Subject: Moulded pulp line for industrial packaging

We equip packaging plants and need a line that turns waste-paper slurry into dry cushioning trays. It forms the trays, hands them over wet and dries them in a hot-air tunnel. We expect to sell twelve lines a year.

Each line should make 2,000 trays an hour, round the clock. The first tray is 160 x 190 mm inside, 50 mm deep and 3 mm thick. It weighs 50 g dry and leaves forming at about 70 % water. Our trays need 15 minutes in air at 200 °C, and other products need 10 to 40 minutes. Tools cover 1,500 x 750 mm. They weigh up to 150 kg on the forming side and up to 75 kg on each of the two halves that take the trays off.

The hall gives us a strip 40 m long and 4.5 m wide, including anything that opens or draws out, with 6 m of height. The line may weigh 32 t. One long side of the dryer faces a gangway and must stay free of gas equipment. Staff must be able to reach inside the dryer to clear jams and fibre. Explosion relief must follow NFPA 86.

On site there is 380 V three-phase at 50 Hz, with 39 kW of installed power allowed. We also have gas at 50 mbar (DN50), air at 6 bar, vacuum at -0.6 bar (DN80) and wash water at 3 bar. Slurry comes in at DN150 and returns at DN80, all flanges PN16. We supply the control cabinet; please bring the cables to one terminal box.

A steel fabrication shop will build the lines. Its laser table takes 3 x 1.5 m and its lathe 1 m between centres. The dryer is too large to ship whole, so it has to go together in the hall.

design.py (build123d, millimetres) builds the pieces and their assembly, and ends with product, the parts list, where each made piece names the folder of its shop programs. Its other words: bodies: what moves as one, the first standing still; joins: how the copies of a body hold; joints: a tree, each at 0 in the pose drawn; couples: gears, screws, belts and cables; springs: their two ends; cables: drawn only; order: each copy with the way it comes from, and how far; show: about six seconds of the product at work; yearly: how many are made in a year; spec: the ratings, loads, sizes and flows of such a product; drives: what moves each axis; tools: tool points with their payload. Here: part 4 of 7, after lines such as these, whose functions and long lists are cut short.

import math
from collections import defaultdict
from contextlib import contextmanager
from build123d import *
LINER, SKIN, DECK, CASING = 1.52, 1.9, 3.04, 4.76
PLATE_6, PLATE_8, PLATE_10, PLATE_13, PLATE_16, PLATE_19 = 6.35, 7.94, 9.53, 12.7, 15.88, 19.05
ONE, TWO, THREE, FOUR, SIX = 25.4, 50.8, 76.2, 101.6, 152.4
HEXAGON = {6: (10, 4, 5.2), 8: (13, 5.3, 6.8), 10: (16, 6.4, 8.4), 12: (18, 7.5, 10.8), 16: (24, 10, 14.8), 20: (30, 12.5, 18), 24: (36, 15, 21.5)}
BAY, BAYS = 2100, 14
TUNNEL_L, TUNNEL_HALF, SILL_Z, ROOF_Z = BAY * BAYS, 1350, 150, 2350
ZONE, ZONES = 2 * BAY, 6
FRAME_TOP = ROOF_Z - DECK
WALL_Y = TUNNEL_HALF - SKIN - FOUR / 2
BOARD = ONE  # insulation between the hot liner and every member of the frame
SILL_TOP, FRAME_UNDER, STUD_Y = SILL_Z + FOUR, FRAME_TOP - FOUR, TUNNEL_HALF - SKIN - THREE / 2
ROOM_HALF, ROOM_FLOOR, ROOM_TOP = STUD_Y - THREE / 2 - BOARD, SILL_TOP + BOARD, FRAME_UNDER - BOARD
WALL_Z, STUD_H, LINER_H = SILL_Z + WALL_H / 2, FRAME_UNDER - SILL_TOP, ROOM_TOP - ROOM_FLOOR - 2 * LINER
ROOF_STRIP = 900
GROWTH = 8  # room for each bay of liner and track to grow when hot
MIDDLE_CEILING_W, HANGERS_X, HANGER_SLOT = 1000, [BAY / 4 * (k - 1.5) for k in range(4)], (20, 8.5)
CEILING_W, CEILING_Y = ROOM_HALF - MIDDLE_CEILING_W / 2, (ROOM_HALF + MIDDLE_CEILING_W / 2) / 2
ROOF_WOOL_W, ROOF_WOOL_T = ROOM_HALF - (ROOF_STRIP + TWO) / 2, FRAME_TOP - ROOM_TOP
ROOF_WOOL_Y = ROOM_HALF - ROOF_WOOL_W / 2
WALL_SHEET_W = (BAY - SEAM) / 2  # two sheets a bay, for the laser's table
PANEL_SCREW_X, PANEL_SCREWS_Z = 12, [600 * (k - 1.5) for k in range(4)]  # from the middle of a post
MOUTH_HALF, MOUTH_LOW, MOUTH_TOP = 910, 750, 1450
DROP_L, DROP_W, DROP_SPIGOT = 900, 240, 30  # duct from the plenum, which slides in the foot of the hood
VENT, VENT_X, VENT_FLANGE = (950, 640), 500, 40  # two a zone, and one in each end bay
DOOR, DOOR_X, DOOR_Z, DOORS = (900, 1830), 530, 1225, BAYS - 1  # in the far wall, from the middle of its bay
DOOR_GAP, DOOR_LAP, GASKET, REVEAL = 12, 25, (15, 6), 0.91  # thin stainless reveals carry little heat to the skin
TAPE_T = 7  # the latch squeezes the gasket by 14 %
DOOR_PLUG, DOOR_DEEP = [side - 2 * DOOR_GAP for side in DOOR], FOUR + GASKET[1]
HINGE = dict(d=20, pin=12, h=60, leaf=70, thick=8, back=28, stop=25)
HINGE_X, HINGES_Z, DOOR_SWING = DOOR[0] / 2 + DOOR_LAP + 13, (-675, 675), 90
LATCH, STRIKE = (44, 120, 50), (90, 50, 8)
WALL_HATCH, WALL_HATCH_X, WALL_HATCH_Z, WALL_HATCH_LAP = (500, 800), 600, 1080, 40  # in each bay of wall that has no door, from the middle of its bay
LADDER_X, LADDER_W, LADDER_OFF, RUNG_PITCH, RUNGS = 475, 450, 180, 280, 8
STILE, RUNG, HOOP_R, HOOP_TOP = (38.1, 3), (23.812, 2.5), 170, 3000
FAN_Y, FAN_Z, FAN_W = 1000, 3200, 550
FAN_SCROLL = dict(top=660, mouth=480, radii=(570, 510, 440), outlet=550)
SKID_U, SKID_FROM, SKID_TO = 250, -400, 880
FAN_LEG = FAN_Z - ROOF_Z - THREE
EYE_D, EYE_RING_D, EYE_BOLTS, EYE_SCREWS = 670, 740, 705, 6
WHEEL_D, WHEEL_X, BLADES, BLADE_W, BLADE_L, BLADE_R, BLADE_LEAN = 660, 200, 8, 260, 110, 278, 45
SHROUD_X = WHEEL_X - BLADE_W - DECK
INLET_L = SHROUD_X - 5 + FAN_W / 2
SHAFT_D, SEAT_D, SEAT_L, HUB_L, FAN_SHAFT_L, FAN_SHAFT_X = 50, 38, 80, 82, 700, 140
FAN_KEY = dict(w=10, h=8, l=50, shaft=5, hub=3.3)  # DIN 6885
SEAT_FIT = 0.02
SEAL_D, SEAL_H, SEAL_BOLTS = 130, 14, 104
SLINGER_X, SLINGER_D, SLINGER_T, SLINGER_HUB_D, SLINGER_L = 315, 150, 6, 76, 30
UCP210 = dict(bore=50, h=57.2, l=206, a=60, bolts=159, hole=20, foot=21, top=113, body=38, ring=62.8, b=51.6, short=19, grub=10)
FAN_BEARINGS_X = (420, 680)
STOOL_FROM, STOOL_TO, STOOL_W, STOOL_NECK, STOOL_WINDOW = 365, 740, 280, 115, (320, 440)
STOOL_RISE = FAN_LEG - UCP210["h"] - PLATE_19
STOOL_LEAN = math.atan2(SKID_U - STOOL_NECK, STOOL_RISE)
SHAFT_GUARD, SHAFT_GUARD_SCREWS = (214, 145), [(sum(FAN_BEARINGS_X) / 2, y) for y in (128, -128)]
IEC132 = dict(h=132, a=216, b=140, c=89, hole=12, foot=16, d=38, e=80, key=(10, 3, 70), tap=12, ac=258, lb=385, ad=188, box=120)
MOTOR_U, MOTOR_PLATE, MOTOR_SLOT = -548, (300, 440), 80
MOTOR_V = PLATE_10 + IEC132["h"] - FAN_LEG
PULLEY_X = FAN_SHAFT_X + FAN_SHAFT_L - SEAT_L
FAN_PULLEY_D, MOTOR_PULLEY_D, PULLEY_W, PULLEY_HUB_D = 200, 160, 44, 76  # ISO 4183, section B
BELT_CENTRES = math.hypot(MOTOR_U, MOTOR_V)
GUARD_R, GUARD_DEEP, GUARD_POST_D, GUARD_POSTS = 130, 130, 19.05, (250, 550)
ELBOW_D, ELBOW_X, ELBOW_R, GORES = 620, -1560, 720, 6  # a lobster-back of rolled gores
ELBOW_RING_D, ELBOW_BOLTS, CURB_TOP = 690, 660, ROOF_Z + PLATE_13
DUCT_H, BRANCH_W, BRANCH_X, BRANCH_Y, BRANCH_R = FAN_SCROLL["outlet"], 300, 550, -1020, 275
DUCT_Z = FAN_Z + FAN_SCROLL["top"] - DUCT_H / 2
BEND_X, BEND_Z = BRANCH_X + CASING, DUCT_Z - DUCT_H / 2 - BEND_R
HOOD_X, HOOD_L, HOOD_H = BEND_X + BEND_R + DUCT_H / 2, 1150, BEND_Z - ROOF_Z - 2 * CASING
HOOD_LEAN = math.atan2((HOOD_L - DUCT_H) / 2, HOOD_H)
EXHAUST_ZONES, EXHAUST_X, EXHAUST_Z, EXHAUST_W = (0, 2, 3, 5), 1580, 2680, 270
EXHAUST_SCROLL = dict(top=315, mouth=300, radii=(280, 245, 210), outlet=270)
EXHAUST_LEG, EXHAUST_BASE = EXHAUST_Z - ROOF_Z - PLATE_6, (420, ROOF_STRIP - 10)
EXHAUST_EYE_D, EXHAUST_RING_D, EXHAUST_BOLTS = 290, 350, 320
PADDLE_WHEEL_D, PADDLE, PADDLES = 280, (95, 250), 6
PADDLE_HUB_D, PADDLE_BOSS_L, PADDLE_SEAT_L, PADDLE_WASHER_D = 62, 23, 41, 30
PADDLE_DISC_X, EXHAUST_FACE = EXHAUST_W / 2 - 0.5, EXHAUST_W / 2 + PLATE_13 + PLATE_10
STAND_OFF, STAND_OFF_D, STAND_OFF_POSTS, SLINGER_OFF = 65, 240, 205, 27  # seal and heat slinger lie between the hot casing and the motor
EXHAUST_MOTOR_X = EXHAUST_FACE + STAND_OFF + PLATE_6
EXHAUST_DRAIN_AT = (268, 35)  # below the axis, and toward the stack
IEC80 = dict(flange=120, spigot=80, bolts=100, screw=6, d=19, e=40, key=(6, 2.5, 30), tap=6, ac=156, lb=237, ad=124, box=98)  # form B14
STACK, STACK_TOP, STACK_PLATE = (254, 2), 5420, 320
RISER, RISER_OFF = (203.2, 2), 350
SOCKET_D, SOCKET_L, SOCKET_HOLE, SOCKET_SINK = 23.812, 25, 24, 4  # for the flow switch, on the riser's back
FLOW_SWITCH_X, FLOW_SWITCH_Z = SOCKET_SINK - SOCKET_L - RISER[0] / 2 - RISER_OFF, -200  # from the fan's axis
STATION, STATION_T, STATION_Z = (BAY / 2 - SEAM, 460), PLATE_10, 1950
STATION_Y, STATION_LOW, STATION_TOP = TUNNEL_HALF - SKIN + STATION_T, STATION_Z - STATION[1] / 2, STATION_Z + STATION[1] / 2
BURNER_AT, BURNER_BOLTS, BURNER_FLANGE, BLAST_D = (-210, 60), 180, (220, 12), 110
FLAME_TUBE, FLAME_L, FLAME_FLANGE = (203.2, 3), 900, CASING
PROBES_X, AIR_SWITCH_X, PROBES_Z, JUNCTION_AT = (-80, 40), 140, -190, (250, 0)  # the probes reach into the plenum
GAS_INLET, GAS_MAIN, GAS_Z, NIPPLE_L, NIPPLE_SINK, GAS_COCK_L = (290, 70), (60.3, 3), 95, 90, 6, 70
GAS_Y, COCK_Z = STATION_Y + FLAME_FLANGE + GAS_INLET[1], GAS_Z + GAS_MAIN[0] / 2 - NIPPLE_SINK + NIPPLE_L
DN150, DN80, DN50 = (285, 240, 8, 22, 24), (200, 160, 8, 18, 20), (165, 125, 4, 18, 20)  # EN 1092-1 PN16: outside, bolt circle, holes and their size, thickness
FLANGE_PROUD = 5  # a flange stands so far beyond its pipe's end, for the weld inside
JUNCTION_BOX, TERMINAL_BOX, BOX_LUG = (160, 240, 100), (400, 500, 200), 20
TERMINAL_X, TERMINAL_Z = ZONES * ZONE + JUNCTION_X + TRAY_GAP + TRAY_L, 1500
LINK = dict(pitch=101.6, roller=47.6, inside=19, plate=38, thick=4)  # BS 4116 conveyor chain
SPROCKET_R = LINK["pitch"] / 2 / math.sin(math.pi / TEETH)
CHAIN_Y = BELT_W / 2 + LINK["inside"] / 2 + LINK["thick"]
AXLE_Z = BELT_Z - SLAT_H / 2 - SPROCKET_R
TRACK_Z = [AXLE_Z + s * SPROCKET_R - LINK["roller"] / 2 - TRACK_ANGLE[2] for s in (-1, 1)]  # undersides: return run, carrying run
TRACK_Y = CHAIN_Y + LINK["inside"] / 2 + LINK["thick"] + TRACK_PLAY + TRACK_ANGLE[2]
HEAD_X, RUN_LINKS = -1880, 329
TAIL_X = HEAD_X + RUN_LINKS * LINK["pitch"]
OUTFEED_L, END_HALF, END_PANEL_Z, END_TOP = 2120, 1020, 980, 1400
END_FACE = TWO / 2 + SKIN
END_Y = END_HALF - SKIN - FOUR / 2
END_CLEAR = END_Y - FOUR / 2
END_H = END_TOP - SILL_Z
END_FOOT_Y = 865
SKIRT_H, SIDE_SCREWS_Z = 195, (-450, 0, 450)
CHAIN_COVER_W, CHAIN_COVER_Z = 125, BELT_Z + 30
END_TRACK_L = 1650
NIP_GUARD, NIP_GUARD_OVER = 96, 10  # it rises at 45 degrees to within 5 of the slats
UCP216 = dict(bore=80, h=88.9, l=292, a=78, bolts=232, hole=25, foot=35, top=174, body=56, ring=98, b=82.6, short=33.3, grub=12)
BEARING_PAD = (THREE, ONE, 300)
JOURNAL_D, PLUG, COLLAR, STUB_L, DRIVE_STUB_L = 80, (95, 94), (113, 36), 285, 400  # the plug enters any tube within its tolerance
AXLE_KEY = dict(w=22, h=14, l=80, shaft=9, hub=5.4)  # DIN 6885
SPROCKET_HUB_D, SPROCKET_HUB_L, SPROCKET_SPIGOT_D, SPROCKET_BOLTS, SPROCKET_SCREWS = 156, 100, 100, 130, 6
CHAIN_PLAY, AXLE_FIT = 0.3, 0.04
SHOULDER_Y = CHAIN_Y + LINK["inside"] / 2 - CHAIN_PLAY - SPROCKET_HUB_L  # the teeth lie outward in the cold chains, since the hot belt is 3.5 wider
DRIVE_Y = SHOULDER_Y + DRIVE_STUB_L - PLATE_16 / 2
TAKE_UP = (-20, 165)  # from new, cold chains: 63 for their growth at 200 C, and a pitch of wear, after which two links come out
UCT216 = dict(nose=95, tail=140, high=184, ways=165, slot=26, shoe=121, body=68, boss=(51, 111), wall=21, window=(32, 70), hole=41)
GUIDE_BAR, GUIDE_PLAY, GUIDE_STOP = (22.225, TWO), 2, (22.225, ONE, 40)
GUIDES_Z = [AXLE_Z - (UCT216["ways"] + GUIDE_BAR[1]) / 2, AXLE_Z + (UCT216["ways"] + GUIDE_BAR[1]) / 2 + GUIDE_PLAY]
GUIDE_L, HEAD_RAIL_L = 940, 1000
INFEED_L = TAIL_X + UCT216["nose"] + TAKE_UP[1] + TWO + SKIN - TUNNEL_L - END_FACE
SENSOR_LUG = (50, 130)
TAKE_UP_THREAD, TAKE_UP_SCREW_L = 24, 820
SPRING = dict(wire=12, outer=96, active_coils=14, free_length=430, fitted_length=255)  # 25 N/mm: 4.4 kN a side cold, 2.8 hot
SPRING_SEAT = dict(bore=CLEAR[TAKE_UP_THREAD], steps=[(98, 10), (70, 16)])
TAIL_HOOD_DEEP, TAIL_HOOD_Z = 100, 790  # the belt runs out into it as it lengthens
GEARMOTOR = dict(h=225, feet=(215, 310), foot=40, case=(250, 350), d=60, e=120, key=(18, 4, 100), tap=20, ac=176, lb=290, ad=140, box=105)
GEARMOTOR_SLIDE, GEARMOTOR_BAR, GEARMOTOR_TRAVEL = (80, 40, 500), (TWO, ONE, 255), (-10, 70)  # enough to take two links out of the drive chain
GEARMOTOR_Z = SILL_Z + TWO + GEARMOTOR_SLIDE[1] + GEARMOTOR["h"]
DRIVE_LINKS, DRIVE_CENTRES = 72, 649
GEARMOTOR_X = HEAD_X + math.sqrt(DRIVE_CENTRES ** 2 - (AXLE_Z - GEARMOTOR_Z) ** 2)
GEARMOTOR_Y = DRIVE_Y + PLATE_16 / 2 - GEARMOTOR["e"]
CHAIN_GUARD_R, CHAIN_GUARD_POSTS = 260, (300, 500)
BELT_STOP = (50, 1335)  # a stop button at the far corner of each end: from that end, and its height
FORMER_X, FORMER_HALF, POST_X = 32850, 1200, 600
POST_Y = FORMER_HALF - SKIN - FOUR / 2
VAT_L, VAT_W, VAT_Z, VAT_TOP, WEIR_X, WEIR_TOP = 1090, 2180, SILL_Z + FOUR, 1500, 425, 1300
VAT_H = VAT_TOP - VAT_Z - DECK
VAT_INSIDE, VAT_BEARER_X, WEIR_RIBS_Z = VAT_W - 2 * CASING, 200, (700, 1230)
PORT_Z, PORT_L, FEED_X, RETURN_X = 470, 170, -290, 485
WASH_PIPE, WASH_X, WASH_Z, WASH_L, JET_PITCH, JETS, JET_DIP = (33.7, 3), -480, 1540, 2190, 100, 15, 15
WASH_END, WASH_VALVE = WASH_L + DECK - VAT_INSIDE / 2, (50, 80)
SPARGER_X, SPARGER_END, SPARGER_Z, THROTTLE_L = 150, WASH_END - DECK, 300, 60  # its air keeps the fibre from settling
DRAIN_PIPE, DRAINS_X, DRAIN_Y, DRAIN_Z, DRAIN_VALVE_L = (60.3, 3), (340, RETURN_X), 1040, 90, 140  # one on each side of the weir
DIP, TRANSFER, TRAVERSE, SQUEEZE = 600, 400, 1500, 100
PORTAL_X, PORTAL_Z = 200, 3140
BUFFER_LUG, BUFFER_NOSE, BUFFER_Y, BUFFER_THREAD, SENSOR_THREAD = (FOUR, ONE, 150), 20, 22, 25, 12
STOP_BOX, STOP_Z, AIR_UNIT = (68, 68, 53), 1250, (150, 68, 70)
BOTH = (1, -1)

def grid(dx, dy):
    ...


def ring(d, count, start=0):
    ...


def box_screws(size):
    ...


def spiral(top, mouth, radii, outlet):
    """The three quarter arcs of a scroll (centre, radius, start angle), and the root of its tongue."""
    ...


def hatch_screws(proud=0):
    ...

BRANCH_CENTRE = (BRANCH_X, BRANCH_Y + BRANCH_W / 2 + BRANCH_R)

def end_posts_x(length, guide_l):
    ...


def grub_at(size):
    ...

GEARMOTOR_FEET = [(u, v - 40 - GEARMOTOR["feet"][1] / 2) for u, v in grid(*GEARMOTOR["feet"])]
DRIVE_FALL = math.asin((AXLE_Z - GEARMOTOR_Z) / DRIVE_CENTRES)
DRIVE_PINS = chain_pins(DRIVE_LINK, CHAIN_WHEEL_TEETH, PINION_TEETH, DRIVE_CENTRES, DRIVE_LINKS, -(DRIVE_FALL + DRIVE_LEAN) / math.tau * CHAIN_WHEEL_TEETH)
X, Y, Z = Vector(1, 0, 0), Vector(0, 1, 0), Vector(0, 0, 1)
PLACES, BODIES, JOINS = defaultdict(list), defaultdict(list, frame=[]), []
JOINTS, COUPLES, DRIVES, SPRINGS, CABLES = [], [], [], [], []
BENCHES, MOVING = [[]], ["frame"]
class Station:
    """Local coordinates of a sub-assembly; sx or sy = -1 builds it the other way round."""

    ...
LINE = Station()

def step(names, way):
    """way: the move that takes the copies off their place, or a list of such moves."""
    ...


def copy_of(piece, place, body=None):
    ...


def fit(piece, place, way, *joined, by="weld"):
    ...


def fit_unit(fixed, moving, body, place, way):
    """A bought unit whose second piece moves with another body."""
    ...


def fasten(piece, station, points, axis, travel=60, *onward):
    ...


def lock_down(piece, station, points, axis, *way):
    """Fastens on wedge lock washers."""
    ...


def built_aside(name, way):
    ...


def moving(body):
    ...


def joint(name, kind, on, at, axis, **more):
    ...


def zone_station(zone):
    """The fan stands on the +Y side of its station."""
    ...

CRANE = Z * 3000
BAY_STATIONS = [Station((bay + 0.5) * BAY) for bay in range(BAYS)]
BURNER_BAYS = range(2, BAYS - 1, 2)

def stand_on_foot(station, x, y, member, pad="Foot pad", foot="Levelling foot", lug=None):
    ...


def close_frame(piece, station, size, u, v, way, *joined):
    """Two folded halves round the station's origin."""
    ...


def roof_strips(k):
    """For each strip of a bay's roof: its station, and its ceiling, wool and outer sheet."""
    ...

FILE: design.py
def erect_roof(posts, liners, bulkheads):
    ceilings, beams, rails, purlins, roofs = {}, [], {}, {}, {}
    for k in range(BAYS):
        for s, (strip, piece, _, _) in roof_strips(k).items():
            holders = [liners[k, s, end] if s else ceilings[k, end] for end in BOTH]
            ceilings[k, s] = fit(piece, strip.lay((0, abs(s) * CEILING_Y, ROOM_TOP - LINER / 2)), CRANE, *holders)
            if piece == "Suction ceiling":
                fit("Roof throat", strip.aim((ELBOW_X + BAY / 2, FAN_Y, ROOM_TOP)), CRANE, ceilings[k, s])
        if k:
            JOINS.extend([lap, ceilings[k, s], "weld"] for s in (-1, 0, 1))
        if k + 1 < BAYS:
            lap = fit("Joint strip", LINE.lay(((k + 1) * BAY, 0, ROOM_TOP - 1.5 * LINER)), [X * 100, CRANE], *[bulkheads.get(k + 1)] * (k + 1 in bulkheads))
    z = FRAME_TOP - FOUR / 2
    for k in range(BAYS + 1):
        fit("Beam wool", LINE.lay((k * BAY, 0, ROOM_TOP + BOARD / 2)), CRANE)
        beams.append(fit("Roof beam", LINE.lay((k * BAY, 0, z), X, Z), CRANE, posts[k, 1], posts[k, -1]))
    for k, bay in enumerate(BAY_STATIONS):
        for s in BOTH:
            rails[k, s] = fit("Corner rail", bay.lay((0, s * WALL_Y, z), Y, Z), CRANE, posts[k, s], posts[k + 1, s])
            fit("Purlin board", bay.lay((0, s * ROOF_STRIP / 2, ROOM_TOP + BOARD / 2)), CRANE)
            purlins[k, s] = fit("Purlin", bay.lay((0, s * ROOF_STRIP / 2, z), Y, Z), CRANE, beams[k], beams[k + 1])
        fasten("Flange bolt M6x35", bay, [(x, s * ROOF_STRIP / 2, ROOM_TOP - LINER) for x in HANGERS_X for s in BOTH], -Z, 36)
    for k in range(BAYS):
        for s, (strip, _, wool, sheet) in roof_strips(k).items():
            fit(wool, strip.lay((0, abs(s) * ROOF_WOOL_Y, FRAME_TOP - ROOF_WOOL_T / 2)), CRANE)
            edges = (purlins[k, s], rails[k, s]) if s else (purlins[k, 1], purlins[k, -1])
            roofs[k, s] = fit(sheet, strip.lay((0, abs(s) * ROOF_STRIP, ROOF_Z - DECK / 2)), CRANE, beams[k], beams[k + 1], *edges)
            if sheet == "Vent roof sheet":
                fit("Explosion vent", strip.aim((VENT_X, abs(s) * ROOF_STRIP, ROOF_Z)), CRANE, roofs[k, s])
    return roofs, rails


def hang_door(number, bay, sheet):
    """For cleaning and for clearing jams. Its latch lets it blow open."""
    here, body, out = bay.sub(DOOR_X, TUNNEL_HALF, DOOR_Z), f"door {number}", Y * 300
    pin = Vector(HINGE_X, GASKET[1] + SKIN + HINGE["d"] / 2, 0)
    fit("Door gasket", here.lay((0, TAPE_T / 2, 0), X, Z), out, sheet, by="glue")
    with built_aside(body, out):
        with moving(body):
            skin = fit("Door skin", here.lay((0, GASKET[1] + SKIN / 2, 0), X, Z), out)
            plug = here.sub(0, GASKET[1] - DOOR_DEEP / 2)
            rims = close_frame("Door rim", plug, DOOR_PLUG, X, Z, -out, skin)
            fit("Door wool", plug.lay((0, 0, 0), X, Z), -out)
            fit("Door liner", plug.lay((0, -(DOOR_DEEP + LINER) / 2, 0), X, Z), -out, *rims)
        units = [fit_unit("Hinge post", "Hinge leaf", body, here.aim(pin + Z * z), out) for z in HINGES_Z]
        units.append(fit_unit("Door latch", "Door strike", body, here.aim((-DOOR[0] / 2 - DOOR_LAP - LATCH[0] / 2 - 5, 0, 0), Y), out))
    JOINS.extend([name, other, "weld"] for unit in units for name, other in zip(unit, (sheet, skin)))
    joint(body, "hinge", "frame", here.point(pin + Z * HINGES_Z[0]), -Z, range=[0, DOOR_SWING], holds_by=units[-1])


def clad_door_bay(k, posts, sill, rail):
    """Its sheets and its burner plate are welded to the frame. Gives the two sheets that reach the eave."""
    bay, out, y, fired = BAY_STATIONS[k], Y * 300, TUNNEL_HALF - SKIN / 2, k in BURNER_BAYS
    fit("Burner wool" if fired else "Doorway wool", bay.lay((0, WALL_Y, WALL_Z), X, Z), out)
    stud = fit("Door post", bay.lay((0, STUD_Y, WALL_Z)), out, sill, rail)
    if fired:
        fit("Burner plate", bay.lay((-BAY / 4, STATION_Y - STATION_T / 2, STATION_Z), X, Z), out, posts[k, 1], stud)
        fit("Burner wall sheet", bay.lay((-WALL_SHEET_W / 2, y, (SILL_Z + STATION_LOW) / 2), X, Z), out, posts[k, 1], stud, sill)
        blind = fit("Burner head sheet", bay.lay((-WALL_SHEET_W / 2, y, (STATION_TOP + FRAME_TOP) / 2), X, Z), out, posts[k, 1], stud, rail)
    else:
        blind = fit("Far wall sheet", bay.lay((-WALL_SHEET_W / 2, y, WALL_Z), X, Z), out, posts[k, 1], stud, sill, rail)
    with built_aside(f"doorway {k + 1}", out):
        sheet = fit("Doorway sheet", bay.lay((WALL_SHEET_W / 2, y, WALL_Z), X, Z), out, posts[k + 1, 1], stud, sill, rail)
        close_frame("Door reveal", bay.sub(DOOR_X, WALL_Y, DOOR_Z), [side + 2 * REVEAL for side in DOOR], X, Z, -out, sheet)
    hang_door(k + 1, bay, sheet)
    return blind, sheet


def clad_walls(posts, sills, rails):
    walls, ends = {}, []
    for k, bay in enumerate(BAY_STATIONS):
        for s in BOTH:
            if s > 0 and k < DOORS:
                walls[k, s, -1], walls[k, s, 1] = clad_door_bay(k, posts, sills[k, s], rails[k, s])
                continue
            hatch = bay.sub(-s * WALL_HATCH_X, s * TUNNEL_HALF, WALL_HATCH_Z, sy=s)
            fit("Wall wool", bay.lay((0, s * WALL_Y, WALL_Z), X * -s, Z), Y * s * 300)
            with built_aside(f"wall panel {len(PLACES['Wall wool'])}", Y * s * 300):
                for end in (-1, 1):
                    piece = "Hatchway sheet" if end == -s else "Wall sheet"
                    walls[k, s, end] = fit(piece, bay.lay((end * WALL_SHEET_W / 2, s * (TUNNEL_HALF - SKIN / 2), WALL_Z), X * -end, Z), Y * s * 300)
                JOINS.append([walls[k, s, 1], walls[k, s, -1], "weld"])  # butt seam, ground flush
                fit("Wall hatch", hatch.aim((0, 0, 0), Y), Y * s * 300, walls[k, s, -s])  # for clearing jams and fibre where no door is near
            fasten("Panel screw M5x8", bay, [(end * (BAY / 2 - PANEL_SCREW_X), s * TUNNEL_HALF, WALL_Z + z) for end in BOTH for z in PANEL_SCREWS_Z], Y * s)
    for end, k in ((Station(sx=-1), 0), (Station(TUNNEL_L), BAYS)):
        out = end.way(X) * 300
        fit("End wool", end.lay((0, 0, (ROOM_TOP - LINER + MOUTH_TOP + TWO) / 2), Y, Z), out)
        ends.append(fit("Lower end wall", end.lay((END_FACE - SKIN / 2, 0, (SILL_Z + MOUTH_TOP) / 2), Y, Z), out, posts[k, 1], posts[k, -1]))
        fit("Upper end wall", end.lay((END_FACE - SKIN / 2, 0, (FRAME_TOP + MOUTH_TOP) / 2), Y, Z), out, posts[k, 1], posts[k, -1])
    return walls, ends


def erect_ladder(name, here, wall, roof):
    y, stiles = -TUNNEL_HALF - LADDER_OFF, []
    with built_aside(name, Z * 300):
        for s in BOTH:
            x = LADDER_X + s * LADDER_W / 2
            stile = fit("Right stile" if s > 0 else "Left stile", here.aim((x, y, PLATE_6), Z, Y), here.way(X) * s * 100, *stiles)
            fit("Ladder shoe", here.lay((x, y, PLATE_6 / 2)), -Z * 50, stile)
            fit("Ladder shoe", here.lay((x, y + 2 * HOOP_R, ROOF_Z + PLATE_6 / 2)), -Z * 50, stile, roof)
            bracket = fit("Ladder bracket", here.lay((x, y + (LADDER_OFF - PLATE_6) / 2, SILL_Z + FOUR / 2), Y, X), here.way(Y) * 100, stile)
            fit("Ladder wall pad", here.lay((x, -TUNNEL_HALF - PLATE_6 / 2, SILL_Z + FOUR / 2), X, Z), here.way(Y) * 100, bracket, wall)
            if s > 0:
                stiles = [fit("Ladder rung", here.aim((LADDER_X, y, ROOF_Z - k * RUNG_PITCH), X), here.way(-X) * 100, stile) for k in range(RUNGS)]


def erect_scroll(fan, roof):
    """Skids, casing and bearing pedestal, about the fan's axis. roof: the two sheets under it."""
    lift, side_x = Z * 1600, (FAN_W - CASING) / 2
    skids = [fit("Fan skid", fan.lay(((SKID_FROM + SKID_TO) / 2, s * SKID_U, -FAN_LEG - THREE / 2), Y, Z), lift, *roof) for s in BOTH]
    back = fit("Scroll back", fan.lay((side_x, 0, 0), Y, Z), lift, *skids)
    wrap = fit("Scroll wrap", fan.lay((0, 0, 0), Y, Z), lift, back)
    fit("Seal pad", fan.lay((side_x - (CASING + PLATE_10) / 2, 0, 0), Y, Z), -X * 700, back)
    tongue = fit("Scroll tongue", fan.lay((0, spiral(**FAN_SCROLL)[1][0] + DECK, FAN_SCROLL["top"] - DUCT_H), -Y, -Z), fan.way(-Y) * 300, back)
    with built_aside(f"scroll front {len(PLACES['Scroll front']) + 1}", [-X * 20, lift]):
        front = fit("Scroll front", fan.lay((-side_x, 0, 0), Y, Z), lift, wrap, tongue, *skids)
        fit("Eye ring", fan.lay(((CASING + PLATE_10) / 2 - side_x, 0, 0), Y, Z), X * 100, front)
    seats = [Plane(fan.lay((0, 0, 0), Y, Z) * seat.location) for seat in hatch_screws(DECK)]
    fit("Scroll hatch", fan.lay((0, 0, 0), Y, Z), fan.way(Y) * 300)
    for row in (seats[:2], seats[2:]):
        fasten("Screw M6x10", LINE, [seat.origin for seat in row], row[0].z_dir)
    outlet = fit("Outlet flange", fan.lay((0, -FAN_SCROLL["mouth"] - CASING / 2, DUCT_Z - FAN_Z), X, Z), lift, front, back)
    cheeks = [fit("Pedestal cheek", fan.lay(((STOOL_TO + FAN_W / 2) / 2, s * (SKID_U + STOOL_NECK) / 2, STOOL_RISE / 2 - FAN_LEG), X, Z * math.cos(STOOL_LEAN) - Y * s * math.sin(STOOL_LEAN)), X * 600, skid, back)
              for s, skid in zip(BOTH, skids)]
    top = fit("Pedestal top", fan.lay(((STOOL_FROM + STOOL_TO) / 2, 0, -UCP210["h"] - PLATE_19 / 2)), lift, *cheeks)
    return outlet, top, cheeks[1]


def retain(station, p, axis, travel=100):
    """An end washer and its screw draw a hub against its shoulder."""
    fit("End washer", station.aim(Vector(p) + axis * (CASING / 2), axis), station.way(axis) * travel)
    lock_down("Bolt M12x25", station, [Vector(p) + axis * CASING], axis, travel)


def screw_on_guard(kind, number, station, axis, run, centres, posts):
    with built_aside(f"{kind.lower()} {number}", axis * 200):
        face = fit(f"{kind} face", station.aim(axis * (GUARD_DEEP + SKIN / 2), axis, run), axis * 100)
        for s in BOTH:
            fit(f"{kind} rim", station.aim(axis * (GUARD_DEEP / 2) + run * (centres / 2), axis, run * s), axis * -200, face)
    fasten("Bolt M8x20", station, [axis * (GUARD_DEEP + SKIN) + run * along for along in posts], axis)


def erect_fan(zone, roofs):
    here, k = zone_station(zone), 2 * zone + 1
    fan, wheel, rotor = here.sub(0, FAN_Y, FAN_Z), f"fan {zone + 1}", f"fan motor {zone + 1}"
    outlet, top, cheek = erect_scroll(fan, [roofs[k, here.sy], roofs[k + 1, here.sy]])
    run = Vector(0, MOTOR_U, MOTOR_V).normalized()
    guard_x, motor_x = STOOL_TO + PLATE_6, PULLEY_X - IEC132["c"] - IEC132["b"] / 2
    skids = [fit("Motor skid", fan.lay((motor_x, MOTOR_U + s * (MOTOR_PLATE[1] - TWO) / 2, -FAN_LEG - THREE / 2), Y, Z), Z * 1600, roofs[k + 1, here.sy * (s > 0)]) for s in BOTH]
    guard = fit("Belt guard back", fan.lay((guard_x - PLATE_6 / 2, 0, 0), Y, Z), X * 200, top, cheek)
    for along in GUARD_POSTS:
        fit("Guard post", fan.aim(X * guard_x + run * along, X), X * 200, guard)
    fit("Motor plate", fan.lay((motor_x, MOTOR_U, PLATE_10 / 2 - FAN_LEG)), fan.way(-Y) * 600, *skids)

    fit("Shaft seal", fan.aim((FAN_W / 2, 0, 0), X), Z * 800)
    fasten("Bolt M8x30", fan, [(FAN_W / 2 + SEAL_H, u, v) for u, v in ring(SEAL_BOLTS, 2)], X)
    for x, s in zip(FAN_BEARINGS_X, BOTH):
        fit_unit("Fan bearing housing", "Fan bearing ring", wheel, fan.aim((x, 0, -UCP210["h"]), Z, X * s), Z * 800)
        lock_down("Bolt M16x45", fan, [(x, s * UCP210["bolts"] / 2, UCP210["foot"] - UCP210["h"]) for s in BOTH], Z)
    with moving(wheel):
        fit("Heat slinger", fan.aim((SLINGER_X, 0, 0), X, Z), Z * 800)
        fit("Fan shaft", fan.aim((FAN_SHAFT_X + FAN_SHAFT_L / 2, 0, 0), X, Z), X * 800)
        fasten("Set screw M10x10", fan, [(x + s * grub_at(UCP210), 0, (SHAFT_D - SEAT_FIT) / 2 + 10) for x, s in zip(FAN_BEARINGS_X, BOTH)], Z)
        fasten("Set screw M8x12", fan, [(SLINGER_X + (SLINGER_L + SLINGER_T) / 2, 0, (SHAFT_D - SEAT_FIT) / 2 + 12)], Z)
        for x in (FAN_SHAFT_X, PULLEY_X):
            fit("Fan key", fan.aim((x + SEAT_L / 2, 0, SEAT_D / 2 - FAN_KEY["shaft"])), Z * 50)
        nose = FAN_SHAFT_X + SEAT_L - HUB_L
        with built_aside(f"wheel {zone + 1}", -X * 700):
            hub = fit("Wheel hub", fan.aim((nose, 0, 0), X, Z), X * 100)
            back = fit("Wheel disc", fan.aim((WHEEL_X + CASING / 2, 0, 0), X), X * 100, hub)
            blades = [fit("Wheel blade", fan.lay((WHEEL_X - BLADE_W / 2, *at), Vector(0, *chord), X), -X * 300, back) for at, chord in zip(ring(2 * BLADE_R, BLADES), ring(2, BLADES, -BLADE_LEAN))]
            fit("Wheel shroud", fan.aim((SHROUD_X + DECK / 2, 0, 0), X), -X * 100, *blades)
        retain(fan, (nose, 0, 0), -X, 700)
        driven = fit("Fan pulley", fan.aim((PULLEY_X, 0, 0), X, Z), X * 200)
        retain(fan, (PULLEY_X + HUB_L, 0, 0), X)
    fit("Shaft guard", fan.aim((0, 0, -UCP210["h"])), Z * 300)
    fasten("Bolt M8x12", fan, [(x, y, SKIN - UCP210["h"]) for x, y in SHAFT_GUARD_SCREWS], Z)

    motor = fit_unit("Fan motor", "Fan motor rotor", rotor, fan.aim((PULLEY_X, MOTOR_U, MOTOR_V), X, Z), [-X * 110, fan.way(-Y) * 600])
    feet = [Vector(motor_x + x, MOTOR_U + y, -FAN_LEG) for x, y in grid(IEC132["b"], IEC132["a"])]
    fasten("Bolt M10x40", fan, feet, -Z, 45)
    lock_down("Nut M10", fan, [p + Z * (PLATE_10 + IEC132["foot"]) for p in feet], Z, 20)
    with moving(rotor):
        driver = fit("Motor pulley", fan.aim((PULLEY_X, MOTOR_U, MOTOR_V), X, Z), X * 200)
        retain(fan, (PULLEY_X + HUB_L, MOTOR_U, MOTOR_V), X)
    belt = fit("Fan belt", fan.aim((PULLEY_X + PULLEY_W / 2, 0, 0), X, run), "wound")  # endless: it is laid on with the motor slid in
    screw_on_guard("Belt guard", zone + 1, fan.sub(guard_x), X, run, BELT_CENTRES, GUARD_POSTS)

    joint(wheel, "hinge", "frame", fan.point((FAN_BEARINGS_X[0], 0, 0)), X * here.sy)
    joint(rotor, "hinge", "frame", fan.point((motor_x, MOTOR_U, MOTOR_V)), X * here.sy)
    COUPLES.append({"follows": rotor, "drive": wheel, "between": [driver, driven], "belt": belt})
    DRIVES.append({"joint": wheel, "by": motor, "rated": 43, "peak": 95, "speed": 6960})  # 36 N m and 1450 rpm through 1.25 : 1
    erect_elbow(here, zone, roofs[k, here.sy])
    erect_delivery(here, {-1: roofs[k, -here.sy], 1: roofs[k + 1, -here.sy]}, outlet)


def erect_elbow(here, zone, roof):
    """Bolted at both ends, so that it draws back with the inlet nozzle and frees the wheel."""
    centre, fan = Vector(ELBOW_X + ELBOW_R, FAN_Y, FAN_Z - ELBOW_R), here.sub(0, FAN_Y, FAN_Z)
    fit("Elbow curb", here.lay((ELBOW_X, FAN_Y, ROOF_Z + PLATE_13 / 2)), Z * 300, roof)
    with built_aside(f"elbow {zone + 1}", [-X * (INLET_L + 30), Z * 1600]):
        last = fit("Elbow flange", here.lay((ELBOW_X, FAN_Y, CURB_TOP + CASING / 2)), Z * 300)
        for k, piece in enumerate(["Elbow foot", *["Elbow gore"] * (GORES - 1), "Elbow neck"]):
            inward, along = X.rotate(Axis.Y, 90 * k / GORES), Z.rotate(Axis.Y, 90 * k / GORES)
            place = here.aim(centre - inward * ELBOW_R, along if k < GORES else -along, inward)
            last = fit(piece, place, along * 700, last)
            fit(f"{piece} wool", place, along * 700)  # the pins that hold each duct's lining are left out
        inlet = fit("Inlet ring", fan.aim((-(FAN_W + CASING) / 2, 0, 0), X), X * 100, last)
        fit("Inlet nozzle", fan.aim((-FAN_W / 2, 0, 0), X), X * 100, inlet)
    for s in BOTH:
        aside = here.way(Y) * s * 400, CRANE
        fasten("Bolt M8x20", fan, [(-FAN_W / 2 - CASING, s * u, s * v) for u, v in ring(EYE_BOLTS, EYE_SCREWS, -30)[:EYE_SCREWS // 2]], -X, 60, *aside)
        fasten("Bolt M8x16", here, [(ELBOW_X + u, FAN_Y + s * v, CURB_TOP + CASING) for u, v in ring(ELBOW_BOLTS, 4, 45)[:2]], Z, 40, *aside)


def erect_delivery(here, roof, outlet):
    """The Y duct, and on each branch a bend and a hood."""
    lift, walls = Z * 1600, []
    floor = fit("Y duct plate", here.lay((0, 0, DUCT_Z - (DUCT_H - SKIN) / 2)), lift, outlet)
    for s in BOTH:
        walls.append(fit("Y duct flank", here.sub(sx=s).lay((*BRANCH_CENTRE, DUCT_Z), -X, -Y), lift, floor))
        walls.append(fit("Y duct crotch", here.sub(sx=s).lay((*BRANCH_CENTRE, DUCT_Z), -Y, -X), lift, floor))
    fit("Y duct wool", here.lay((0, 0, DUCT_Z)), lift)
    lid = fit("Y duct plate", here.lay((0, 0, DUCT_Z + (DUCT_H - SKIN) / 2)), lift, outlet, *walls)
    for s in BOTH:
        branch, hood_z, cheek_y = here.sub(0, BRANCH_Y, sx=s), (ROOF_Z + BEND_Z) / 2, (BRANCH_W - SKIN) / 2
        foot = fit("Hood flange", branch.lay((HOOD_X, 0, ROOF_Z + CASING / 2)), Z * 300, roof[s])
        fit("Hood wool", branch.lay((HOOD_X, 0, hood_z), X, Z), [Z * 2 * DROP_SPIGOT, branch.way(-Y) * 400])
        sides = [fit("Hood side", branch.lay((HOOD_X, t * cheek_y, hood_z), X, Z), branch.way(Y) * t * 300, foot) for t in BOTH]
        for t in BOTH:
            slope = Z * math.cos(HOOD_LEAN) - X * t * math.sin(HOOD_LEAN)
            fit("Hood end", branch.lay((HOOD_X + t * ((HOOD_L + DUCT_H) / 4 - SKIN), 0, hood_z), slope, Y), branch.way(X) * t * 300, *sides)
        neck = fit("Branch flange", branch.lay((HOOD_X, 0, BEND_Z - CASING / 2)), lift, *sides)
        mouth = fit("Branch flange", branch.lay((BEND_X - CASING / 2, 0, DUCT_Z), Z, Y), lift, floor, lid)
        out = branch.way(-Y) * 400
        cheek = fit("Bend cheek", branch.lay((BEND_X, cheek_y, BEND_Z), X, Z), out, neck, mouth)
        wraps = [fit(piece, branch.lay((BEND_X, 0, BEND_Z), X, Z), out, cheek) for piece in ("Bend throat", "Bend heel")]
        fit("Bend wool", branch.lay((BEND_X, 0, BEND_Z), X, Z), out)
        fit("Bend cheek", branch.lay((BEND_X, -cheek_y, BEND_Z), X, Z), out, *wraps)


def exhaust_station(zone):
    """About the wheel's axis: the motor lies toward +X, the stack toward +Y."""
    here = zone_station(zone)
    return here.sub(here.sy * EXHAUST_X, 0, EXHAUST_Z, sx=here.sy, sy=-1)


def erect_exhaust(number, zone, roofs):
    fan, wheel = exhaust_station(zone), f"exhaust {number}"
    out, lift, side_x = fan.way(X), Z * 800, (EXHAUST_W - CASING) / 2
    roof = roofs[2 * zone + 1 + (fan.sx > 0), 0]
    top, mouth, outlet = (EXHAUST_SCROLL[key] for key in ("top", "mouth", "outlet"))
    base = fit("Exhaust base", fan.lay((0, 0, -EXHAUST_LEG - PLATE_6 / 2)), lift, roof)
    back = fit("Exhaust back", fan.lay((side_x, 0, 0), -Z, Y), lift, base)
    wrap = fit("Exhaust wrap", fan.lay((0, 0, 0), -Z, Y), lift, back)
    tongue = fit("Exhaust tongue", fan.lay((0, top - outlet, -spiral(**EXHAUST_SCROLL)[1][0] - DECK), Z, -Y), lift, back)
    front = fit("Exhaust front", fan.lay((-side_x, 0, 0), -Z, Y), lift, base, wrap, tongue)
    cap = fit("Stack plate", fan.lay((0, top - outlet / 2, mouth + CASING / 2)), lift, front, back)
    fit("Stack", fan.lay((0, top - outlet / 2, (STACK_TOP - EXHAUST_Z + mouth) / 2 + CASING)), lift, cap)
    riser = fit("Exhaust riser", fan.aim((-RISER_OFF, 0, 0)), lift, roof)
    fit("Exhaust neck", fan.aim((-RISER_OFF, 0, 0), -X, -Z), [Z * 150, out * -100, lift], front, riser)
    fit("Exhaust ring", fan.aim(((EXHAUST_W + PLATE_13) / 2, 0, 0), X), out * 200, back)
    u, v = EXHAUST_DRAIN_AT
    fit("Port boss", fan.aim((-(EXHAUST_W + PLATE_16) / 2, v, -u), X), out * -40, front)
    fasten("Drain plug", fan, [(-EXHAUST_W / 2 - PLATE_16, v, -u)], -X, 40)
    fit("Probe socket", fan.aim((FLOW_SWITCH_X + SOCKET_L / 2, 0, FLOW_SWITCH_Z), X), out * -40, riser)
    fasten("Exhaust flow switch", fan, [(FLOW_SWITCH_X, 0, FLOW_SWITCH_Z)], -X, 200)
    face, nose = EXHAUST_FACE, PADDLE_DISC_X - PADDLE_BOSS_L
    with built_aside(f"exhaust drive {number}", out * 400):  # motor, cover and wheel come out as one
        cover = fit("Exhaust cover", fan.aim((face - PLATE_10 / 2, 0, 0), X), out * 200)
        for u, v in ring(STAND_OFF_POSTS, 4, 45):
            fit("Stand-off post", fan.aim((face, u, v), X), out * 200, cover)
        fit("Shaft seal", fan.aim((face, 0, 0), X), out * 200)
        fasten("Screw M8x25", fan, [(face + SEAL_H, u, v) for u, v in ring(SEAL_BOLTS, 2)], X, 200)
        with moving(wheel):
            with built_aside(f"paddle wheel {number}", out * -400):
                hub = fit("Paddle hub", fan.aim((nose, 0, 0), X, Z), out * 100)
                web = fit("Paddle disc", fan.aim((PADDLE_DISC_X + DECK / 2, 0, 0), X), out * 200, hub)
                paddles = [fit("Paddle", fan.lay((PADDLE_DISC_X - PADDLE[1] / 2, u, v), Vector(0, u, v).normalized(), X), out * -300, web) for u, v in ring(PADDLE_WHEEL_D - PADDLE[0] - 4, PADDLES)]
                fit("Paddle shroud", fan.aim((PADDLE_DISC_X - PADDLE[1] - DECK / 2, 0, 0), X), out * -100, *paddles)
            fit("Heat slinger", fan.aim((face + SLINGER_OFF, 0, 0), X, Z), out * 200)
            fasten("Set screw M8x12", fan, [(face + SLINGER_OFF + (SLINGER_L + SLINGER_T) / 2, 0, (SHAFT_D - SEAT_FIT) / 2 + 12)], Z, 200)
        with built_aside(f"exhaust motor {number}", out * 200):
            mount = fit("Stand-off plate", fan.aim((EXHAUST_MOTOR_X - PLATE_6 / 2, 0, 0), X), out * -200)
            fit("Slinger guard", fan.aim((face + STAND_OFF, 0, 0), -X), out * -200, mount)
            motor = fit_unit("Exhaust motor", "Exhaust motor rotor", wheel, fan.aim((EXHAUST_MOTOR_X, 0, 0), -X, Z), out * 150)
            fasten("Screw M6x16", fan, [(face + STAND_OFF, u, v) for u, v in ring(IEC80["bolts"], 4, 45)], -X, 100)
        fasten("Bolt M8x20", fan, [(EXHAUST_MOTOR_X, u, v) for u, v in ring(STAND_OFF_POSTS, 4, 45)], X, 300)
        with moving(wheel):
            fit("Paddle washer", fan.aim((EXHAUST_MOTOR_X - PADDLE_SEAT_L - DECK / 2, 0, 0), X), out * -500)
            lock_down("Screw M6x16", fan, [(EXHAUST_MOTOR_X - PADDLE_SEAT_L - DECK, 0, 0)], -X, 500)
    fasten("Bolt M8x20", fan, [(face, u, v) for u, v in ring(EXHAUST_BOLTS, 4, 45)], X)
    joint(wheel, "hinge", "frame", fan.point((EXHAUST_MOTOR_X, 0, 0)), X * fan.sy)
    DRIVES.append({"joint": wheel, "by": motor, "rated": 5.1, "peak": 11, "speed": 8400})


def burner_station(zone):
    """On the face of the burner plate."""
    return Station((zone + 1) * ZONE + BAY / 4, STATION_Y, STATION_Z)


def hang_box(piece, size, station, p, axis):
    """An upright enclosure, screwed on by its two lugs."""
    name = fit(piece, station.aim(p, axis, Z.cross(axis)), station.way(axis) * 300)
    fasten("Screw M6x10", station, [Vector(p) + Z * v + axis * 4 for _, v in box_screws(size)], axis, 300, CRANE)
    return name


def erect_burner(zone):
    """The flame tube's flange is clamped under the burner's, so that it draws out with it."""
    here = burner_station(zone)
    axis = here.sub(BURNER_AT[0], 0, BURNER_AT[1])
    with built_aside(f"flame tube {zone + 1}", Y * 1000):
        flange = fit("Flame tube flange", axis.lay((0, FLAME_FLANGE / 2, 0), X, Z), Y * 100)
        fit("Flame tube", axis.aim((0, -FLAME_L / 2, 0), Y), -Y * 100, flange)
    fit("Burner", axis.aim((0, FLAME_FLANGE, 0), Y, -X), Y * 400)
    fasten("Bolt M10x25", axis, [(x, FLAME_FLANGE + BURNER_FLANGE[1], z) for x, z in grid(BURNER_BOLTS, BURNER_BOLTS)], Y, 30)
    fasten("Thermocouple", here, [(x, 0, PROBES_Z) for x in PROBES_X], Y, 700)
    fasten("Airflow switch", here, [(AIR_SWITCH_X, 0, PROBES_Z)], Y, 600)
    hang_box("Junction box", JUNCTION_BOX, here, (JUNCTION_AT[0], 0, 0), Y)


COCKS_X = [burner_station(zone).origin.X + BURNER_AT[0] for zone in range(ZONES)]


def erect_gas_main(sills):
    """Runs beside the far sill, with a cock under each burner."""
    mains = []
    for zone in range(ZONES):
        here = Station(COCKS_X[zone], GAS_Y, GAS_Z)
        with built_aside(f"gas main {zone + 1}", Y * 400):
            mains.append(fit("Gas main", here.aim((0, 0, 0), X, Z), Z * 100, *mains[-1:]))
            for s in BOTH:
                fit("Gas bracket", here.lay((s * BAY / 2, (WALL_Y - GAS_Y) / 2, 0), Y, Z), X * s * BAY, mains[-1], sills[BURNER_BAYS[zone] - (s < 0), 1])
            nipple = fit("Gas nipple", here.aim((0, 0, COCK_Z - GAS_Z - NIPPLE_L / 2)), Z * 100, mains[-1])
            fit("Gas cock", here.aim((0, 0, COCK_Z - GAS_Z), Z, Y), Z * 100, nipple)
        if zone == 0:
            fit("Flange DN50", here.aim(((DN50[4] - ZONE) / 2 - FLANGE_PROUD, 0, 0), X), [-X * 50, Y * 300], mains[0])
    fit("Gas main cap", here.aim(((ZONE + CASING) / 2, 0, 0), X), Y * 300, mains[-1])


OUTFEED, INFEED = Station(-END_FACE, sx=-1), Station(TUNNEL_L + END_FACE)
END_Z = SILL_Z + END_H / 2
DRIVE_RUN = X * math.cos(DRIVE_FALL) - Z * math.sin(DRIVE_FALL)
DRIVE_PLACE = LINE.lay((HEAD_X, DRIVE_Y, AXLE_Z), DRIVE_RUN, DRIVE_RUN.cross(Y))


def end_post(end, x, side):
    """Its tapped holes look outward."""
    return LINE.aim(end.point((x, side * END_Y, END_Z)), Z, X * side)


def erect_end_frame(end, length, rail, guide_post, guide, guide_l, guide_z, wall):
    """Sills, posts, bearing rails and tracks; the top stays open for the shaft."""
    first, middle, last = end_posts_x(length, guide_l)
    lift, sills, posts, guides = Z * 1500, {}, {}, {}
    for s in BOTH:
        sills[s] = fit(rail, end.lay(((length - SKIN) / 2, s * END_Y, SILL_Z + TWO / 2), Z, Y), lift, wall)
        posts[s] = [fit(piece, end_post(end, x, s), lift, sills[s]) for x, piece in ((first, "End post"), (middle, guide_post), (last, guide_post))]
        guides[s] = fit(guide, end.lay(((middle + last) / 2, s * END_Y, guide_z), Y, Z), lift, *posts[s][1:])
    for x, foot in ((first, "Levelling foot"), (last, "Anchored foot")):  # the anchors hold the frame down against the chains' pull
        beam = fit("End beam", end.lay((x, 0, SILL_Z + TWO / 2), X, Z), [end.way(X) * 100, lift], *sills.values())
        for s in BOTH:
            stand_on_foot(end, x, s * END_FOOT_Y, beam, foot=foot, lug=-X)
    for z in TRACK_Z:
        bearer = fit("End bearer", end.lay((middle, 0, z - TWO / 2), X, Z), lift, posts[1][1], posts[-1][1])
        for s in BOTH:
            fit("End track", end.sub(sy=s).lay((END_TRACK_L / 2 + GROWTH - END_FACE, TRACK_Y, z), -Y, Z), [end.way(X) * 100, lift], bearer)
    return sills, posts, guides


def clad_end_frame(end, kind, length, guide_l, posts, far_side):
    """The side sheets unscrew, for the bearings, the take-up and the gear motor."""
    sheets, covers, x = {}, [], (length - SKIN) / 2
    for s, side in zip(BOTH, (far_side, f"{kind} side")):
        fit(f"{kind} rail", end.lay((x, s * END_Y, END_TOP - TWO / 2), Z, Y), Z * 300, *posts[s])
        skirt = fit(f"{kind} skirt", end.lay((x, s * (END_CLEAR - SKIN / 2), END_TOP - SKIRT_H / 2), X, Z), Z * 500, *posts[s][1:])
        over = end.sub(0, s * (END_CLEAR - SKIN - CHAIN_COVER_W / 2), CHAIN_COVER_Z)
        covers.append(fit(f"{kind} cover", over.lay((length - SKIN, 0, 0), -X, -Z) if end is OUTFEED else over.lay((x + SKIN, 0, -DECK / 2)), Z * 500, skirt))
        sheets[s] = fit(side, end.lay((x, s * (END_HALF - SKIN / 2), END_Z), X, Z), Y * s * 300)
        fasten("Panel screw M5x8", end, [(at, s * END_HALF, END_Z + z) for at in end_posts_x(length, guide_l) for z in SIDE_SCREWS_Z], Y * s)
    panel = fit(f"{kind} panel", end.lay((length - SKIN / 2, 0, END_Z), Y, Z), end.way(X) * 300, posts[1][2], posts[-1][2])
    fit("Stop button strip", end.lay((length - BELT_STOP[0], END_HALF + PLATE_10 / 2, BELT_STOP[1]), X, Z), Y * 200, sheets[1])
    hang_box("Stop button", STOP_BOX, end, (length - BELT_STOP[0], END_HALF + PLATE_10, BELT_STOP[1]), Y)
    return sheets[1], panel, covers


PULSE = INFEED.sub(end_posts_x(INFEED_L, GUIDE_L)[1], CHAIN_Y, AXLE_Z - SPROCKET_R + LINK["roller"] / 2 + 3)  # over the rollers of the return run

def erect_take_up(side, posts):
    """A spring on a rod pushes each tail bearing along its guides; two nuts on the rod set its length."""
    size, nut, seat = UCT216, HEXAGON[TAKE_UP_THREAD][2], SPRING_SEAT["steps"][0][1]
    out, last = side.way(Y) * 300, size["nose"] + TAKE_UP[1]
    foot, inside = last - GUIDE_L + seat, size["wall"] - size["tail"] + PLATE_6
    head = foot + SPRING["fitted_length"]
    ends = ((last - GUIDE_L - TWO, -X), (last + TWO, X))
    for (x, axis), post in zip(ends, posts):
        fit("Post sleeve", side.aim(Vector(x, 0, GUIDES_Z[1] - AXLE_Z) - axis * (TWO / 2), X), axis * 100, post)
    fit("Take-up keeper", side.lay((last - GUIDE_L / 2, 0, GUIDES_Z[1] - AXLE_Z), Y, Z), Z * 500)
    for x, axis in ends:
        fasten("Bolt M12x70", side, [(x, 0, GUIDES_Z[1] - AXLE_Z)], axis, 100)
    fit("Spring seat", side.aim((foot - seat, 0, 0), X), out, posts[0])
    spring = fit("Take-up spring", side.aim((foot, 0, 0), X), [X * 30, out])
    with moving("take-up"):
        fit("Spring seat", side.aim((head + seat, 0, 0), -X), [X * 30, out])
        for x in (inside - PLATE_6 / 2, -size["tail"] - PLATE_6 / 2):
            fit("Take-up washer", side.aim((x, 0, 0), X), out)
        for x in (head + seat, head + seat + nut, -size["tail"] - PLATE_6 - nut, inside):
            fit(f"Nut M{TAKE_UP_THREAD}", side.aim((x, 0, 0), X), out)
        fit(f"Stud M{TAKE_UP_THREAD}x{TAKE_UP_SCREW_L}", side.aim((inside + nut + 2, 0, 0), X), [-X * (TAKE_UP_SCREW_L - 100), out])
    SPRINGS.append({"copy": spring, "from": ["frame", list(side.point((foot, 0, 0)))], "to": ["take-up", list(side.point((head, 0, 0)))]})


def key_on_sprocket(side, y, wheel):
    """A hub keyed on at y, locked by a set screw, and the wheel bolted to it."""
    out, middle = side.way(Y) * 500, y + SPROCKET_HUB_L / 2
    floor = JOURNAL_D / 2 - AXLE_KEY["shaft"]
    fit("Axle key", side.aim((0, middle, floor), Z, Y), Z * 100)
    fit("Sprocket hub", side.aim((0, y, 0), Y, Z), out)
    fasten("Set screw M12x30", side, [(0, middle, floor + AXLE_KEY["h"] + 30)], Z)
    name = fit(wheel, side.aim((0, y + SPROCKET_HUB_L - PLATE_16 / 2, 0), Y, Z), out)
    fasten("Bolt M12x35", side, [(v, y + SPROCKET_HUB_L, u) for u, v in ring(SPROCKET_BOLTS, SPROCKET_SCREWS, 30)], Y)
    return name


def erect_axle(body, x, carrier, far_stub, bearing, height):
    """The stubs are welded in while their journals lie in vee blocks, keyseats in line; the journals are ground afterwards."""
    axle, sprockets = Station(x, 0, AXLE_Z), []
    with built_aside(body, Z * 1000), moving(body):
        tube = fit("Torque tube", axle.aim((0, 0, 0), Y), Z * 100)
        for s, stub in zip(BOTH, (far_stub, "Stub axle")):
            fit(stub, axle.aim((0, s * SHOULDER_Y, 0), Y * s, Z), Y * s * 300, tube)
        for s in BOTH:
            side = axle.sub(sy=s)
            sprockets.append(key_on_sprocket(side, SHOULDER_Y, "Belt sprocket"))
            with moving(carrier):
                up = Z if height else -Z * s  # both take-up units point their tails at the springs
                fit_unit(f"{bearing} housing", f"{bearing} ring", body, side.aim((0, END_Y, -height), up, -Y), Y * s * 400)
            fasten("Set screw M12x12", side, [Y * (END_Y - grub_at(UCP216)) + up * ((JOURNAL_D - AXLE_FIT) / 2 + 12)], up)
    joint(body, "hinge", carrier, axle.origin, -Y)
    return sprockets


def erect_conveyor(walls):
    pad_z = AXLE_Z - UCP216["h"] - BEARING_PAD[1] / 2
    sills, head_posts, rails = erect_end_frame(OUTFEED, OUTFEED_L, "Outfeed rail", "End post", "Head rail", HEAD_RAIL_L, pad_z - (BEARING_PAD[1] + THREE) / 2, walls[0])
    _, tail_posts, guides = erect_end_frame(INFEED, INFEED_L, "Infeed rail", "Take-up post", "Take-up guide", GUIDE_L, GUIDES_Z[0], walls[1])
    bearers, belly = [], math.sqrt(UCT216["nose"] ** 2 - (UCT216["ways"] / 2 - GUIDE_STOP[1]) ** 2)
    for s in BOTH:
        fit("Take-up stop", LINE.lay((TAIL_X + TAKE_UP[0] - belly - GUIDE_STOP[2] / 2, s * END_Y, AXLE_Z + (GUIDE_STOP[1] - UCT216["ways"]) / 2), Y, Z), Y * s * 300, guides[s])
        fit("Bearing pad", LINE.lay((HEAD_X, s * END_Y, pad_z), Y, Z), Z * 800, rails[s])
        bearers.append(fit("End bearer", LINE.lay((GEARMOTOR_X + s * (GEARMOTOR_SLIDE[2] - TWO) / 2, 0, SILL_Z + TWO / 2), X, Z), -Z * 120, *sills.values()))
    for (_, v), under in zip(GEARMOTOR_FEET, ([sills[1]], bearers)):
        bed = Station(GEARMOTOR_X, GEARMOTOR_Y + v, GEARMOTOR_Z - GEARMOTOR["h"])
        fit("Gear motor slide", bed.aim((0, 0, 0), X, -Y), [Z * 100, Y * 800], *under)
        fit("Gear motor bar", bed.lay((0, 0, -PLATE_6 - GEARMOTOR_BAR[1] / 2), Y, Z), [-X * 385, Z * 100, Y * 800])
    gear_motor = fit_unit("Gear motor", "Gear motor shaft", "drive sprocket", LINE.aim((GEARMOTOR_X, GEARMOTOR_Y, GEARMOTOR_Z), Y, Z), Y * 900)
    lock_down("Bolt M16x70", LINE, [(GEARMOTOR_X + u, GEARMOTOR_Y + v, GEARMOTOR_Z - GEARMOTOR["h"] + GEARMOTOR["foot"]) for u, v in GEARMOTOR_FEET], Z, 400, -Y * 300, CRANE)
    head = erect_axle("head shaft", HEAD_X, "frame", "Drive axle", "Axle bearing", UCP216["h"])
    lock_down("Bolt M20x60", LINE, [(HEAD_X + u, v, AXLE_Z + UCP216["foot"] - UCP216["h"]) for u, v in grid(UCP216["bolts"], 2 * END_Y)], Z, 700)
    tail = erect_axle("tail shaft", TAIL_X, "take-up", "Stub axle", "Take-up", 0)
    belt = [copy_of(piece, LINE.lay((HEAD_X, y, AXLE_Z), X, Z)) for piece, y in (("Conveyor chain", CHAIN_Y), ("Conveyor chain", -CHAIN_Y), ("Slat belt", 0))]
    BENCHES[-1].append(step(belt, "threaded"))  # the chains are drawn in and closed by a connecting link
    JOINS.extend([chain, belt[2], "weld"] for chain in belt[:2])  # each slat is bolted to the chains' lugs

    for s in BOTH:
        erect_take_up(Station(TAIL_X, s * END_Y, AXLE_Z, sy=s), tail_posts[s][1:])
    joint("take-up", "slide", "frame", (TAIL_X, 0, AXLE_Z), X, range=list(TAKE_UP), holds_by="load")  # the chains hold it against its springs
    fit("Sensor lug", PULSE.lay((0, END_CLEAR - CHAIN_Y - SENSOR_LUG[1] / 2, 35)), [-X * 100, Y * 400], tail_posts[1][1])
    fasten("Proximity switch", PULSE, [(0, 0, 0)], -Z, -100)
    fasten(f"Thin nut M{SENSOR_THREAD}", PULSE, [(0, 0, 35 + PLATE_13 / 2)], Z)

    sheet, panel, _ = clad_end_frame(OUTFEED, "Outfeed", OUTFEED_L, HEAD_RAIL_L, head_posts, "Drive side")
    slope = (Z - X).normalized()
    fit("Nip guard", OUTFEED.lay(Vector(OUTFEED_L, 0, END_PANEL_Z) + slope * (NIP_GUARD / 2 - NIP_GUARD_OVER) + Y.cross(slope) * (CASING / 2), slope, Y), -X * 300, panel)
    _, panel, covers = clad_end_frame(INFEED, "Infeed", INFEED_L, GUIDE_L, tail_posts, "Infeed side")
    for s, cover in zip(BOTH, covers):
        half = INFEED.sub(INFEED_L, 0, (CHAIN_COVER_Z + TAIL_HOOD_Z - SKIN) / 2, sy=s)
        hood = fit("Tail hood", half.lay((TAIL_HOOD_DEEP, (END_CLEAR - SKIN) / 2, 0), Z, -X), X * 300, panel, cover)
        fit("Tail hood cheek", half.lay((TAIL_HOOD_DEEP / 2, END_CLEAR - SKIN / 2, 0), X, Z), X * 300, panel, hood)
    guard, pinion = Station(HEAD_X, END_HALF + PLATE_6, AXLE_Z), Station(GEARMOTOR_X, GEARMOTOR_Y, GEARMOTOR_Z)
    strip = fit("Chain guard strip", guard.aim(DRIVE_RUN * (sum(CHAIN_GUARD_POSTS) / 2) - Y * (PLATE_6 / 2), Y, DRIVE_RUN), Y * 200, sheet)
    for along in CHAIN_GUARD_POSTS:
        fit("Guard post", guard.aim(DRIVE_RUN * along, Y), Y * 200, strip)
    with moving("head shaft"):
        wheel = key_on_sprocket(Station(HEAD_X, 0, AXLE_Z), SHOULDER_Y + DRIVE_STUB_L - SPROCKET_HUB_L, "Chain wheel")
    seat = max(DRIVE_PINS, key=lambda pin: pin.X) - X * DRIVE_CENTRES
    with moving("drive sprocket"):
        with built_aside("drive sprocket", Y * 300):
            hub = fit("Drive hub", pinion.aim((0, 0, 0), Y, Z), Y * 100)
            small = fit("Drive sprocket", pinion.aim((0, DRIVE_Y - GEARMOTOR_Y, 0), Y, DRIVE_RUN * seat.X + DRIVE_RUN.cross(Y) * seat.Y), Y * 100, hub)
        fit("Drive washer", pinion.aim((0, GEARMOTOR["e"] + 2 + PLATE_6 / 2, 0), Y), Y * 100)
        lock_down("Bolt M20x40", pinion, [(0, GEARMOTOR["e"] + 2 + PLATE_6, 0)], Y)
    chain = fit("Drive chain", DRIVE_PLACE, "wound")  # and closed by its connecting link
    screw_on_guard("Chain guard", 1, guard, Y, DRIVE_RUN, DRIVE_CENTRES, CHAIN_GUARD_POSTS)
    joint("drive sprocket", "hinge", "frame", pinion.origin, -Y)
    COUPLES.append({"follows": "drive sprocket", "drive": "head shaft", "between": [small, wheel], "belt": chain})
    COUPLES.extend({"follows": "tail shaft", "drive": "head shaft", "between": wheels, "belt": strand} for *wheels, strand in zip(tail, head, belt))
    DRIVES.append({"joint": "head shaft", "by": gear_motor, "rated": 2000, "peak": 2200, "speed": 24})  # the limiter's 750 N m through 3 : 1; 5 m/min at 85 Hz


FORMER = Station(FORMER_X)
DROP = FORMER.sub(-TRAVERSE)
TRANSFERS = {1: "far transfer", -1: "near transfer"}
CAP_TOP = PORTAL_Z + FOUR + PLATE_10
TUNNEL_EARTH, FORMER_EARTH = Station(TERMINAL_X - 250, WALL_Y, SILL_Z), FORMER.sub(-480, POST_Y, SILL_Z)


def erect_vat(bearers):
    here, z = FORMER, VAT_TOP - VAT_H / 2
    with built_aside("vat", CRANE):
        floor = fit("Vat floor", here.lay((0, 0, VAT_Z + DECK / 2)), CRANE, *bearers)
        ends = [fit(piece, here.lay((0, s * (VAT_W - CASING) / 2, z), X, Z), CRANE, floor) for s, piece in zip(BOTH, ("Vat end wall", "Vat port wall"))]
        weir = fit("Vat weir", here.lay((WEIR_X, 0, (WEIR_TOP + VAT_Z + DECK) / 2), Y, Z), CRANE, floor, *ends)
        for rib_z in WEIR_RIBS_Z:
            fit("Weir rib", here.lay((WEIR_X + (PLATE_6 + THREE) / 2, 0, rib_z), Z, X), CRANE, weir, *ends)
        for s in BOTH:
            wall = fit("Vat long wall", here.lay((s * (VAT_L - DECK) / 2, 0, z), Y, Z), CRANE, floor, *ends)
            for k in range(3):
                fit("Vat rib", here.lay((s * (VAT_L + FOUR) / 2, 0, VAT_TOP - TWO / 2 - k * VAT_H / 3), Z, X), X * s * 200, wall)
        lugs = [fit(piece, here.lay((WASH_X, s * (VAT_INSIDE - DECK) / 2, VAT_TOP), X, Z), CRANE, end) for s, piece, end in zip(BOTH, ("Wash bar lug", "Wash bar end"), ends)]
        bar = fit("Wash bar", here.aim((WASH_X, WASH_END - WASH_L / 2, WASH_Z), Y, X.rotate(Axis.Y, JET_DIP)), Y * 2400, *lugs)
        fit("Port boss", here.aim((WASH_X, WASH_END + PLATE_16 / 2, WASH_Z), Y), Y * 300, bar)
        sparger = fit("Air sparger", here.aim((SPARGER_X, SPARGER_END - WASH_L / 2, SPARGER_Z), Y, -Z), Y * 2400, *ends)
        fit("Port boss", here.aim((SPARGER_X, SPARGER_END + PLATE_16 / 2, SPARGER_Z), Y), Y * 300, sparger)
    fit("Port boss", here.aim((FEED_X, (VAT_W + PLATE_16) / 2, PORT_Z), Y), Y * 300, ends[0])
    for x in DRAINS_X:
        mitre = here.sub(x, DRAIN_Y, DRAIN_Z)
        down = fit("Drain pipe", mitre.aim((0, 0, 0), -Z, Y), -Z * 300, floor)
        out = fit("Drain pipe", mitre.aim((0, 0, 0), -Y, Z), Y * 300, down)
        fit("Drain valve", mitre.aim((0, VAT_Z - DRAIN_Z, 0), Y, Z), Y * 300, out)
    for x, stub, flange, size in ((FEED_X, "Feed pipe", "Flange DN150", DN150), (RETURN_X, "Return pipe", "Flange DN80", DN80)):
        port = fit(stub, here.aim((x, -(VAT_W + PORT_L) / 2, PORT_Z), Y), -Y * 300, ends[1])
        fit(flange, here.aim((x, (size[4] - VAT_W) / 2 - PORT_L - FLANGE_PROUD, PORT_Z), Y), -Y * 300, port)
